Subject: Fine screwdriver for watch benches, yellow size

Hello all,

We supply watch repairers and opticians, and want our own 0.8 mm flat precision screwdriver with a swivel head. One finger presses on the head while two others spin the barrel, all day long. We expect to sell 10,000 a year.

It drives screws with 0.9 mm heads, whose slots are 0.2 mm wide and 0.2 mm deep. It should pass 15 N mm without a lasting twist. The blade must reach at least 10 mm beyond the handle. Blades wear, so users must be able to fit the trade's round 0.8 mm spares (0.78 to 0.80 mm shank) at the bench with the tools they already have. The blade should sit within 0.05 mm of the handle's axis.

Normal finger pressure is 5 N, at times 30 N. At 5 N, with the finger up to 2.5 mm off centre, the head may drag no more than 2 N mm. It must survive a 15 N pull, and a 15 N sideways push on its edge with the barrel held close below it.

Please keep the tool under 100 mm long and 8 g, the barrel under 5.5 mm where the fingers roll it, and the head under 15 mm across, to suit our stand. It mustn't roll off a bench sloping 10 degrees. Hands are damp, and tools get wiped with alcohol. Yellow on the head marks this size.

Factory cost should be about 6 euros. Our maker is a general small-tool firm with machining, grinding, heat treatment, pressing, plastics moulding, joining and finishing, and the usual suppliers of fasteners, springs, bearings, castings and plating.

Regards,
Purchasing

The designer's answer:

**What the fingers and the screw ask for**

Four loads matter. The finger's thrust, 5 N normally and 30 N at worst, runs from the head through the handle into the blade. The 15 N mm of torque runs from the barrel to the tip. The head also sees 15 N pulling and 15 N from the side. On a barrel of 4.6 mm, two fingers make 15 N mm with 15 / 4.6 = 3.3 N each, so a slim barrel is enough if it doesn't slip.

**One steel rod from nose to pivot**

The handle could be a plastic barrel with steel inserts at both ends, or one steel rod. The rod puts the blade's bore and the head's pivot in one piece, with no joints between them. It is 4 mm across and 64.3 mm long, and an 11 mm pivot pin is turned on its rear end.

The pin lies inside the 12.5 mm head. A separate bearing section as long as the pin behind the rod would bring the tool to 98 mm, which leaves little to spare.

The material is free-cutting stainless steel 303, which stands damp hands unplated and suits small drilled and tapped holes. Brass would cut as well, but would need plating.

**A blade that fits the slot**

The blade is a 0.79 mm round wire of stainless steel 420, hardened to 54 HRC or more. Two ground faces, 10 degrees each, form a wedge 1.8 mm long. A wedge 0.2 mm thick at the slot's mouth would be 0.13 mm thick at the floor. The tip is 0.14 mm, so it bears on the mouth and stays about 0.03 mm clear of the floor.

The blade projects 10.2 mm. As a strut with its tip free to move, and counted from the clamp 12.6 mm back, it buckles at π²EI / 4L² = 59 N, about twice the full thrust. With 12 mm of reach, and the screw 4.8 mm from the nose face instead of 2.4, this would fall to 33 N, just above the thrust. A blade that snaps can stab, so the reach is kept short.

**Holding the blade: collet or screw**

A collet centres better, but needs a slit nose, an outside thread and a nut. That is more precise turning on a 6 euro tool. A bought M1.6 set screw in the side of the nose does the job with one cross hole, so cost decides for it.

The screw's flat point lies on a notch 0.1 mm deep in the shank. Tightened to 50 N mm it presses with about 50 / (0.2 × 1.6) = 156 N. The flat is 0.53 mm wide, so it resists about 156 × 0.26 = 41 N mm before friction is counted.

The screw is 1.5 mm long and lies below the surface. One of 2 mm would stand 0.28 mm proud of the nose.

The cross hole is flat-bottomed and 2.39 mm deep. It stops 0.025 mm short of the bore's far wall, so that wall backs the blade right under the screw. If the hole broke through, the screw would bend the blade into it. Full thread runs to 1.34 mm, and the screw's last full thread stops at 1.325 mm, so the point meets the blade before the thread binds.

**Low drag under the finger**

If the head's neck ran on the rod's shoulder, thrust friction would act at a radius of about 1.7 mm. That gives 0.2 × 5 × 1.7 = 1.7 N mm, which leaves little under the limit of 2 for an off-centre finger. So the neck clears the shoulder by 0.2 mm, and the pin's end, 1.2 mm across, takes the thrust. Its friction radius is 0.4 mm and its drag 0.4 N mm. A ball would drag less, but isn't needed.

The pin is 2.4 mm at its root and then 1.9 mm, with 0.1 mm of play in dry-running acetal. The two bearings span 6.6 mm, which keeps the head from rocking more than about 0.9 degrees each way.

**Keeping the head on**

A retaining screw would need a tapped pin and one more tiny part. Instead, three claws moulded in the head spring in behind a ridge on the pin, each with a 0.3 mm hold. They are 3 mm long and 0.7 mm thick. Spreading them strains them by 1.5 × 0.7 × 0.3 / 3² = 3.5%, somewhat more because they are curved, and only once.

The claws need an open room behind them for the mould's core. A welded acetal cap closes this room and is also the thrust bearing.

**A head that stays on the bench**

The head flares from a 4.1 mm neck to an octagonal rim, 12.3 mm across flats and 13.2 mm across corners. A hexagon with the same corners would be only about 11.5 mm across flats and leave little rim round the 10.5 mm finger dish.

The rod turns freely in the head, so a round nose could roll and swing the tool round its head. The first 5 mm of the nose therefore have four flats, 3.75 mm across. The screw lies under a round corner between two of them, and stays below the surface even on an unnotched spare, which lifts it 0.1 mm. Deeper flats would soon set the grip's ribs on the bench.

In steel, head and cap would add 3 g and bring the tool to 9 g, over the limit. Acetal is light and coloured right through, so the yellow can't wear off.

**A hold for damp fingers**

Bare knurled steel is cheapest, but hard on the skin all day. A thermoplastic elastomer sleeve is moulded round a 2.9 mm seat instead. It has 13 bands of 16 lengthwise ribs, 0.25 mm high, parted by ring grooves. A straight knurl on the seat carries the torque, and the rod's two shoulders stop the sleeve from sliding.

**Making 10,000 a year**

- **Rod:** turned from ground 4 mm bar, so its full diameter needs no cut. The long seat is cut on a centre, since a 4 mm bar 52 mm out of its collet gives way 1 mm at about 52 N. The nose's 1.5 mm mouth serves as that centre and later leads the blade in. The bore is drilled to 0.75 mm before the cross hole and reamed to size after it, down to the drill's cone, which clears the cross hole's burrs. The nose's flats cost a milling cut, and end short of the round steel on which the grip's mould closes.
- **Blade:** cut, hardened, then ground, because hardening bows thin wire.
- **Plastics:** at this volume moulds pay for grip, head and cap. The grip's mould closes on bare steel at both ends, and its ribs are low and sloped so that they strip. The claws lean inward toward the finger face, so two opposed core pins can form them without slides.
- **Bought:** the set screw only.

**Order of assembly**

Mould the grip round the washed rod. Weld the cap into the head, then push the head onto the pin until it snaps. Slide in the blade until it stands in the cone at the bore's end, with its notch toward the screw hole. Fit and tighten the screw.

**Check against the brief**

- **Length, head, barrel:** met, at 87 mm, 13.2 mm and 4.6 mm.
- **Mass:** met, about 6 g.
- **Reach:** met, 10.2 mm.
- **Torque of 15 N mm:** missed at the tip. In a 0.2 mm slot the blade is 0.2 mm thick and 0.76 mm wide at the mouth, and the plain torsion sum gives 15 / (0.28 × 0.76 × 0.2²) = 1,760 MPa against a shear yield of about 950. Lasting twist may start near 8 N mm. The slot allows no thicker blade; samples must show how much twist remains. Harder steel can hardly close a gap of 1,760 to 950, so we must ask the buyer whether 8 N mm is enough for these screws. The shank carries the load at 15 / 0.097 = 155 MPa, and the clamp holds 41 N mm on a notched blade.
- **Spare blades:** met for fit in the 0.83 mm bore, and the set screw's 0.3 mm slot takes a watch screwdriver from the bench. A plain shank without a notch holds by friction only, about 18 N mm with the screw fully tight, and slips below 15 if it is tightened lightly. So 15 N mm stays open for plain spares: it takes at least 50 × 15 / 18 = 42 N mm on the screw, which the instructions must ask for and samples must confirm.
- **Blade within 0.05 mm of the axis:** to be tested. The bore is reamed to 0.82 to 0.84 mm, which takes a 0.80 mm shank and leaves (0.84 − 0.78) / 2 = 0.03 mm at the tolerance limits. Drilled to 0.85 mm, it would leave an estimated 0.054 mm there. A reamer follows the drilled hole, so the bore's own run-out must be measured too; it may add 0.02 mm at most.
- **Drag:** to be tested. With the finger 2.5 mm off centre, 0.4 N mm at the pin's end and about 0.8 on its sides make 1.2 N mm.
- **All-day use:** not shown. The pin's end presses on the acetal cap with 5 / 1.14 = 4.4 MPa, and 0.2 mm of wear would bring the neck down on the shoulder. A running test must show how long that takes.
- **30 N thrust:** to be tested. The cap bears 30 / 1.14 = 26 MPa under the pin, and the blade buckles only at 59 N.
- **15 N pull:** to be tested.
- **15 N sideways:** met, with 15 × 12.7 / 1.36 = 140 MPa at the pin's root, against a yield of at least 190 MPa for 303. Held at the front of the grip instead, the thin seat would see about 425 MPa, so this isn't a tool to pry with.
- **10 degree slope:** to be tested. The head tips over a flat's edge only at about 15 degrees and the nose at about 17, but a tool set down on one of the nose's round corners may gather way and roll past a flat. If it does, the nose needs more flats, with less round steel between them.
- **Damp hands and alcohol:** stainless steel serves; the elastomer is to be tested.
- **Yellow head:** met.
- **Cost of 6 euros:** not costed; parts and assembly must be priced before release. The set screw, snap-on head, moulded plastics and single rod serve it; the reamed bore and the nose's flats add to it.

One more trade-off: the cap is welded, so a worn head can't be opened for repair.

**A tip that waits for the buyer**

The model that follows doesn't have a tip that passes 15 N mm without a lasting twist. Its release waits for the buyer's answer on 8 N mm.

design.py (build123d, millimetres) builds the pieces and their assembly, and ends with product, the parts list, where each made piece names the folder of its shop programs. Its other words: bodies: what moves as one, the first standing still; joins: how the copies of a body hold; joints: a tree, each at 0 in the pose drawn; after: joints that move first; holds_by: the pair that keeps a setting, or hand, or load; lifted: off the floor for this move; stops: copies that meet at the end of a range; order: each copy with the way it comes from, and how far; show: about six seconds of the product at work; comes_out: pulls right out; in_place: wound, tied or threaded where it sits; yearly: how many are made in a year; spec: the ratings, loads, sizes and flows of such a product; turn: leaves its place by turning.

FILE: design.py
"""Watchmaker's screwdriver with a 0.8 mm flat blade and a swivel head."""
import math

from build123d import *


# Blade: the trade's 0.8 mm round shank, for the slots of watch screws
BLADE_D = 0.79  # ground just under its nominal size
BLADE_OUT = 10.2
WEDGE_ANGLE = 10  # each face
TIP_T = 0.14
NOTCH_L, NOTCH_DEPTH = 2.0, 0.1  # a flat that keys the blade; it faces the set screw when the tip's edge points at the screw
BORE_D, BORE_DEPTH = 0.83, 7.0  # reamed to 0.82 to 0.84 mm; the blade stands in the drill's cone
BLADE_L = BLADE_OUT + BORE_DEPTH
NOTCH_FLOOR = BLADE_D / 2 - NOTCH_DEPTH

# Set screw: bought, a short M1.6 grub screw as sold for watch tools, threaded end to end; point and slot to ISO 4766
SCREW_AT = 2.4
NOTCH_AT = BLADE_OUT + SCREW_AT
SCREW_D, SCREW_PITCH, SCREW_L = 1.6, 0.35, 1.5
POINT_D, SCREW_CHAMFER = 0.8, 0.2
SLOT_W, SLOT_DEPTH = 0.3, 0.6

# Grip: bands of ribs on a thin sleeve
GRIP_D, SLEEVE_D = 4.6, 4.1
BANDS, BAND_PITCH, BAND_L = 13, 3.0, 2.2
COLLAR_L = 0.4  # plain at the front; at the rear the ribs run out over it
RIBS, RIB_W, RIB_FLANK = 16, 0.7, 22
GRIP_L = (BANDS - 1) * BAND_PITCH + BAND_L + 2 * COLLAR_L

# Head, from the end of its neck
HEAD_L = 12.5
FLATS, ACROSS_FLATS = 8, 12.3
NECK_D, NECK_ANGLE = 4.1, 6
FLARE_AT, FLARE_ANGLE, FLARE_R = 7.7, 48, 7.0
RIM_R, CORNER_R, RIM_EDGE = 0.6, 0.8, 0.2
DRAFT = 1  # on the flats
DISH_D, DISH_DEPTH = 10.5, 0.5
PIVOT_D, PIVOT_L = 2.0, 6.8  # the bearing bore
SOCKET_D, SOCKET_L, SOCKET_CHAMFER = 2.5, 4.3, 0.2  # its wider mouth, for the pin's root
RECESS_D, RECESS_DRAFT, RECESS_R = 4.2, 15, 0.3  # room for the claws to spread
CLAWS, CLAW_ARC, CLAW_L, CLAW_T = 3, 70, 3.0, 0.7  # spring in behind the pin's ridge
CATCH = 0.3  # each claw's hold on the ridge

# Cap: closes the finger face, and its underside is the thrust bearing for the pin's end
CAP_D, CAP_T, CAP_LEAD = 8.0, 1.2, 0.4
SHEAR = 0.2  # the cap is so much wider than its seat, and this melts in the ultrasonic weld
CAP_AT = HEAD_L - DISH_DEPTH - CAP_T
DISH_R = (DISH_D**2 / 4 + DISH_DEPTH**2) / (2 * DISH_DEPTH)

# Body, from the nose face
BODY_D, BODY_L = 4.0, 64.3
NOSE_L, NOSE_FACE_D, CONE_L, NOSE_R = 9.1, 2.8, 1.5, 0.4
NOSE_FLATS, NOSE_ACROSS, NOSE_FLAT_L = 4, 3.75, 5.0  # the set screw lies under a round corner between two flats
NOSE_REST = CONE_L * (NOSE_ACROSS - NOSE_FACE_D) / (BODY_D - NOSE_FACE_D)  # the flats' front end, on which the nose lies
EDGE = 0.1
MOUTH_D, MOUTH_ANGLE = 1.5, 60  # a centre, which also leads the blade in
TAP_DRILL_D, TAP_DRILL_DEPTH = SCREW_D - SCREW_PITCH, 2.39  # flat-bottomed, just short of the bore's far wall, which backs the blade under the screw
TAP_DEPTH = TAP_DRILL_DEPTH - 1.5 * SCREW_PITCH  # to the tip of a bottoming tap, whose lead lies past the screw's last full thread
DRILL_POINT = 118
SEAT_D = 2.9  # the grip's seat
KNURL_CLEAR = 0.5  # a straight knurl keys the grip along the whole seat, to so near each shoulder; it is drawn plain
SEAT_END = NOSE_L + GRIP_L

# Pivot pin, turned on the body
PLAY, END_PLAY, CLAW_PLAY = 0.1, 0.2, 0.3  # in the moulded head
NECK_GAP = 0.2  # the neck clears the shoulder, so that the pin's small end takes all the thrust
ROOT_D, ROOT_L = SOCKET_D - PLAY, SOCKET_L - 0.2  # ends short of the bore's step
PIN_D = PIVOT_D - PLAY
CLAW_D = PIN_D - 2 * CATCH
WAIST_D = CLAW_D - CLAW_PLAY
LEAD_L, LEAD_ANGLE = 0.6, 30
HEAD_AT = BODY_L + NECK_GAP
WAIST_AT = HEAD_AT + PIVOT_L
RIDGE_AT = WAIST_AT + CLAW_L + END_PLAY
PIN_END = HEAD_AT + CAP_AT

REST_AT = HEAD_AT + 10.5
SCREW_TURN = -180 / NOSE_FLATS  # the nose lies on a flat


def tan(degrees):
    return math.tan(math.radians(degrees))


PIN_TIP_D = PIN_D - 2 * LEAD_L * tan(LEAD_ANGLE)
TILT = math.degrees(math.atan((ACROSS_FLATS - NOSE_ACROSS) / 2 / (REST_AT - NOSE_REST)))


def make_body():
    """Along z, from the nose face to the pivot pin; the set screw's hole opens toward +x."""
    r, seat, root, pin, waist = BODY_D / 2, SEAT_D / 2, ROOT_D / 2, PIN_D / 2, WAIST_D / 2
    with BuildPart() as body:
        with BuildSketch(Plane.XZ) as outline:
            Polygon((0, 0), (NOSE_FACE_D / 2, 0), (r, CONE_L), (r, NOSE_L),
                    (seat, NOSE_L), (seat, SEAT_END), (r, SEAT_END), (r, BODY_L - EDGE), (r - EDGE, BODY_L),
                    (root, BODY_L), (root, BODY_L + ROOT_L), (pin, BODY_L + ROOT_L),
                    (pin, WAIST_AT), (waist, WAIST_AT), (waist, RIDGE_AT),
                    (pin, RIDGE_AT), (pin, PIN_END - LEAD_L), (PIN_TIP_D / 2, PIN_END), (0, PIN_END), align=None)
            fillet(outline.vertices().group_by(Axis.Y)[0].sort_by(Axis.X)[-1], NOSE_R)
        revolve(axis=Axis.Z)
        # Flats, which keep the nose from rolling
        with PolarLocations(NOSE_ACROSS / 2, NOSE_FLATS, start_angle=180 / NOSE_FLATS):
            Box(BODY_D, BODY_D / 2, NOSE_FLAT_L, align=(Align.MIN, Align.CENTER, Align.MIN), mode=Mode.SUBTRACT)
        # Blade bore
        bore, mouth = BORE_D / 2, MOUTH_D / 2
        with BuildSketch(Plane.XZ):
            Polygon((0, 0), (mouth, 0), (bore, (mouth - bore) / tan(MOUTH_ANGLE / 2)), (bore, BORE_DEPTH),
                    (0, BORE_DEPTH + bore / tan(DRILL_POINT / 2)), align=None)
        revolve(axis=Axis.Z, mode=Mode.SUBTRACT)
        # Tapped hole, which ends in the bore
        tap, core = SCREW_D / 2, TAP_DRILL_D / 2
        with BuildSketch(Plane.XZ.shift_origin((r, 0, SCREW_AT))):
            Polygon((0, 0), (0, tap), (-TAP_DEPTH, tap), (-TAP_DEPTH, core), (-TAP_DRILL_DEPTH, core), (-TAP_DRILL_DEPTH, 0), align=None)
        revolve(axis=Axis((0, 0, SCREW_AT), (1, 0, 0)), mode=Mode.SUBTRACT)
    return body.part


def make_blade():
    """Along x from the tip; the wedge's faces look toward +z and -z, the notch toward +y."""
    with BuildPart() as blade:
        with BuildSketch(Plane.YZ):
            Circle(BLADE_D / 2)
        extrude(amount=BLADE_L)
        with BuildSketch(Plane.XZ):
            Polygon((0, TIP_T / 2), (BLADE_D / 2 / tan(WEDGE_ANGLE), (TIP_T + BLADE_D) / 2), (0, (TIP_T + BLADE_D) / 2), align=None)
            mirror(about=Plane.XZ)
        extrude(amount=BLADE_D, both=True, mode=Mode.SUBTRACT)
        with BuildSketch(Plane((NOTCH_AT, NOTCH_FLOOR, 0), x_dir=(1, 0, 0), z_dir=(0, 1, 0))):
            Rectangle(NOTCH_L, BLADE_D)
        extrude(amount=BLADE_D, mode=Mode.SUBTRACT)
    return blade.part


def make_set_screw():
    """Along z from the point."""
    with BuildPart() as screw:
        with BuildSketch():
            Circle(SCREW_D / 2)
        extrude(amount=SCREW_L)
        chamfer(screw.edges().sort_by(Axis.Z)[0], (SCREW_D - POINT_D) / 2)
        chamfer(screw.edges().sort_by(Axis.Z)[-1], SCREW_CHAMFER)
        with BuildSketch(Plane.XY.offset(SCREW_L)):
            Rectangle(2 * SCREW_D, SLOT_W)
        extrude(amount=-SLOT_DEPTH, mode=Mode.SUBTRACT)
    return screw.part


def make_grip():
    """Along z from its front end."""
    foot = math.sqrt(SLEEVE_D**2 - RIB_W**2) / 2 - 0.01  # the rib's foot lies just inside the sleeve
    with BuildPart() as rib:
        with BuildSketch(Plane.YZ.offset(foot)):
            Rectangle(RIB_W, BAND_L)
        extrude(amount=GRIP_D / 2 - foot, taper=RIB_FLANK)
    with BuildPart() as grip:
        with BuildSketch():
            Circle(SLEEVE_D / 2)
            Circle(SEAT_D / 2, mode=Mode.SUBTRACT)
        extrude(amount=GRIP_L)
        with Locations(*[(0, 0, COLLAR_L + BAND_L / 2 + k * BAND_PITCH) for k in range(BANDS)], (0, 0, GRIP_L)):
            with PolarLocations(0, RIBS):
                add(rib.part)
        # The last band's ribs end in a toothed edge
        split(bisect_by=Plane.XY.offset(GRIP_L), keep=Keep.BOTTOM)
    return grip.part


def make_head():
    """Along z, from the neck to the finger face."""
    knee = NECK_D / 2 + FLARE_AT * tan(NECK_ANGLE)
    reach = ACROSS_FLATS / 2 / math.cos(math.pi / FLATS) + RIM_R  # the flare runs on past the corners
    rim = FLARE_AT + (reach - knee) / tan(FLARE_ANGLE)
    bore, tip = PIVOT_D / 2, CLAW_D / 2
    with BuildPart() as claw:
        with BuildSketch(Plane.XZ.shift_origin((0, 0, PIVOT_L))):
            Polygon((bore, 0), (bore + CLAW_T, 0), (tip + CLAW_T, CLAW_L), (tip, CLAW_L), align=None)
        revolve(axis=Axis.Z, revolution_arc=CLAW_ARC)
    with BuildPart() as head:
        # Trumpet
        with BuildSketch(Plane.XZ):
            with BuildLine():
                FilletPolyline((NECK_D / 2, 0), (knee, FLARE_AT), (reach, rim), radius=FLARE_R)
                Polyline((reach, rim), (reach, HEAD_L), (0, HEAD_L), (0, 0), (NECK_D / 2, 0))
            make_face()
        revolve(axis=Axis.Z)
        # Flats, which keep the tool from rolling
        with BuildSketch(Plane.XY.offset(HEAD_L)) as octagon:
            RegularPolygon(ACROSS_FLATS / 2, FLATS, major_radius=False, rotation=180 / FLATS)
            fillet(octagon.vertices(), CORNER_R)
        extrude(amount=-HEAD_L, taper=DRAFT, mode=Mode.INTERSECT)
        scallops = [e for e in head.edges() if FLARE_AT < e.center().Z < HEAD_L and e.geom_type not in (GeomType.LINE, GeomType.CIRCLE)]
        fillet(scallops, RIM_R)
        chamfer(head.edges().group_by(Axis.Z)[-1], RIM_EDGE)
        # Dish for the fingertip
        with Locations((0, 0, HEAD_L - DISH_DEPTH + DISH_R)):
            Sphere(DISH_R, mode=Mode.SUBTRACT)
        # Seat for the cap
        with BuildSketch(Plane.XY.offset(CAP_AT)):
            Circle(CAP_D / 2)
        extrude(amount=HEAD_L - CAP_AT, mode=Mode.SUBTRACT)
        # Bearing bore, recess and claws
        with Locations(Plane.YX):
            CounterSinkHole(SOCKET_D / 2, SOCKET_D / 2 + SOCKET_CHAMFER, SOCKET_L, counter_sink_angle=90)
        with BuildSketch():
            Circle(bore)
        extrude(amount=PIVOT_L, mode=Mode.SUBTRACT)
        with BuildSketch(Plane.XY.offset(PIVOT_L)):
            Circle(RECESS_D / 2)
        extrude(amount=CAP_AT - PIVOT_L, taper=-RECESS_DRAFT, mode=Mode.SUBTRACT)
        fillet(head.faces().filter_by(Plane.XY).sort_by_distance((0, 0, PIVOT_L))[0].outer_wire().edges(), RECESS_R)
        with PolarLocations(0, CLAWS):
            add(claw.part)
    return head.part


def make_cap():
    """Along z from its underside; its top completes the dish."""
    with BuildPart() as cap:
        with BuildSketch():
            Circle((CAP_D + SHEAR) / 2)
        extrude(amount=CAP_T + DISH_DEPTH)
        chamfer(cap.edges().sort_by(Axis.Z)[0], CAP_LEAD)
        with Locations((0, 0, CAP_T + DISH_R)):
            Sphere(DISH_R, mode=Mode.SUBTRACT)
    return cap.part


LYING = Pos(0, 0, NOSE_ACROSS / 2) * Rot(0, 90 - TILT, 0) * Pos(0, 0, -NOSE_REST)
ROLLED = LYING * Rot(0, 0, SCREW_TURN)
HEAD_PLACE = LYING * Pos(0, 0, HEAD_AT)
CLAMPED = ROLLED * Pos((BLADE_D - BORE_D) / 2, 0, 0)  # the screw presses the blade against the far wall of its bore
SCREW_PLACE = CLAMPED * Pos(NOTCH_FLOOR, 0, SCREW_AT) * Rot(0, 90, 0)
BLADE_PLACE = CLAMPED * Pos(0, 0, -BLADE_OUT) * Rot(0, -90, 0) * Rot(-90, 0, 0)

if __name__ == "__main__":
    assembly = Compound(children=[
        ROLLED * make_body(),  # Body-1
        ROLLED * Pos(0, 0, NOSE_L) * make_grip(),  # Grip-1
        HEAD_PLACE * make_head(),  # Head-1
        HEAD_PLACE * Pos(0, 0, CAP_AT) * make_cap(),  # Cap-1
        BLADE_PLACE * make_blade(),  # Blade-1
        SCREW_PLACE * make_set_screw(),  # Set screw-1
    ])

BACK, FORWARD, OUTWARD = list(Plane(LYING).z_dir), list(-Plane(LYING).z_dir), list(Plane(SCREW_PLACE).z_dir)
product = {
    "name": "Watchmaker's screwdriver 0.8 mm",
    "yearly": 10000,
    "pieces": {
        "Body": {"folder": "body", "material": "stainless steel 303", "finish": "stainless steel",
                 "threads": [{"male": False, "d": SCREW_D, "pitch": SCREW_PITCH,
                              "from": [BODY_D / 2, 0, SCREW_AT], "to": [BODY_D / 2 - TAP_DEPTH, 0, SCREW_AT]}]},
        "Grip": {"folder": "grip", "material": "TPE", "finish": "#1b1c22 plastic"},
        "Head": {"folder": "head", "material": "acetal (POM)", "finish": "#ffe400 plastic"},
        "Cap": {"folder": "cap", "material": "acetal (POM)", "finish": "#ffe400 plastic"},
        "Blade": {"folder": "blade", "material": "stainless steel 420", "finish": "stainless steel"},
        "Set screw": {"bought": "slotted grub screw M1.6 x 1.5, flat point, hardened stainless steel",
                      "material": "stainless steel 420", "finish": "stainless steel", "grams": 0.02,
                      "threads": [{"male": True, "d": SCREW_D, "pitch": SCREW_PITCH, "from": [0, 0, 0], "to": [0, 0, SCREW_L]}]},
    },
    # The finger holds the head still, and the handle turns under it
    "bodies": {"head": ["Head-1", "Cap-1"], "handle": ["Body-1", "Grip-1"], "screw": ["Set screw-1"], "blade": ["Blade-1"]},
    "joins": [["Grip-1", "Body-1", "overmould"], ["Cap-1", "Head-1", "weld"], ["Head-1", "Body-1", "snap"]],
    "joints": [
        {"name": "swivel", "type": "hinge", "on": "head", "moves": "handle", "at": list(HEAD_PLACE.position), "axis": BACK},
        {"name": "clamp", "type": "screw", "on": "handle", "moves": "screw", "at": list(SCREW_PLACE.position), "axis": OUTWARD,
         "pitch": SCREW_PITCH, "range": [0, 5 * 360], "comes_out": True, "lifted": True},
        # The blade slides and turns only while the set screw is backed out of its notch
        {"name": "change", "type": "turn-slide", "on": "handle", "moves": "blade", "at": list(CLAMPED.position), "axis": FORWARD,
         "range": {"slide": [0, BORE_DEPTH + 1], "turn": [-180, 180]}, "after": {"clamp": 360}, "comes_out": True, "holds_by": ["Set screw-1", "Blade-1"]},
    ],
    "stops": [{"joint": "clamp", "at": 0, "between": ["Set screw-1", "Blade-1"]},
              {"joint": "change.slide", "at": 0, "between": ["Blade-1", "Body-1"]}],
    "order": [{"put": ["Body-1"]},
              {"put": ["Grip-1"], "in_place": "poured"},  # moulded round the body
              {"group": "closed head", "steps": [{"put": ["Head-1"]}, {"put": ["Cap-1"], "from": BACK, "travel": BODY_D}]},
              {"put": ["@closed head"], "from": BACK, "travel": HEAD_L},
              {"put": ["Blade-1"], "from": FORWARD, "travel": BORE_DEPTH + 1},
              {"put": ["Set screw-1"], "from": OUTWARD, "travel": BODY_D}],
    "show": [{"move": {"swivel": -450}, "seconds": 2},
             {"move": {"clamp": 360}, "seconds": 0.5},
             {"move": {"change.slide": BORE_DEPTH + 1}, "seconds": 0.8},
             {"move": {"change.slide": 0}, "seconds": 0.8},
             {"move": {"clamp": 0}, "seconds": 0.5},
             {"move": {"swivel": 0}, "seconds": 2}],
    "spec": {"size": [BLADE_OUT + HEAD_AT + HEAD_L, ACROSS_FLATS, ACROSS_FLATS], "grams": 6,
             "loads": [{"on": "Cap-1", "newtons": 30, "way": FORWARD},  # the finger's full thrust
                       {"on": "Head-1", "newtons": 30, "way": FORWARD},  # the same on the rim, through the weld
                       {"on": "Head-1", "newtons": 15, "way": [0, 1, 0]},  # a push on the rim from the side
                       {"on": "Head-1", "newtons": 15, "way": BACK},  # a pull on the head
                       {"joint": "change.turn", "newton_metres": 0.015}]},  # the tip's torque, carried by the notch
}
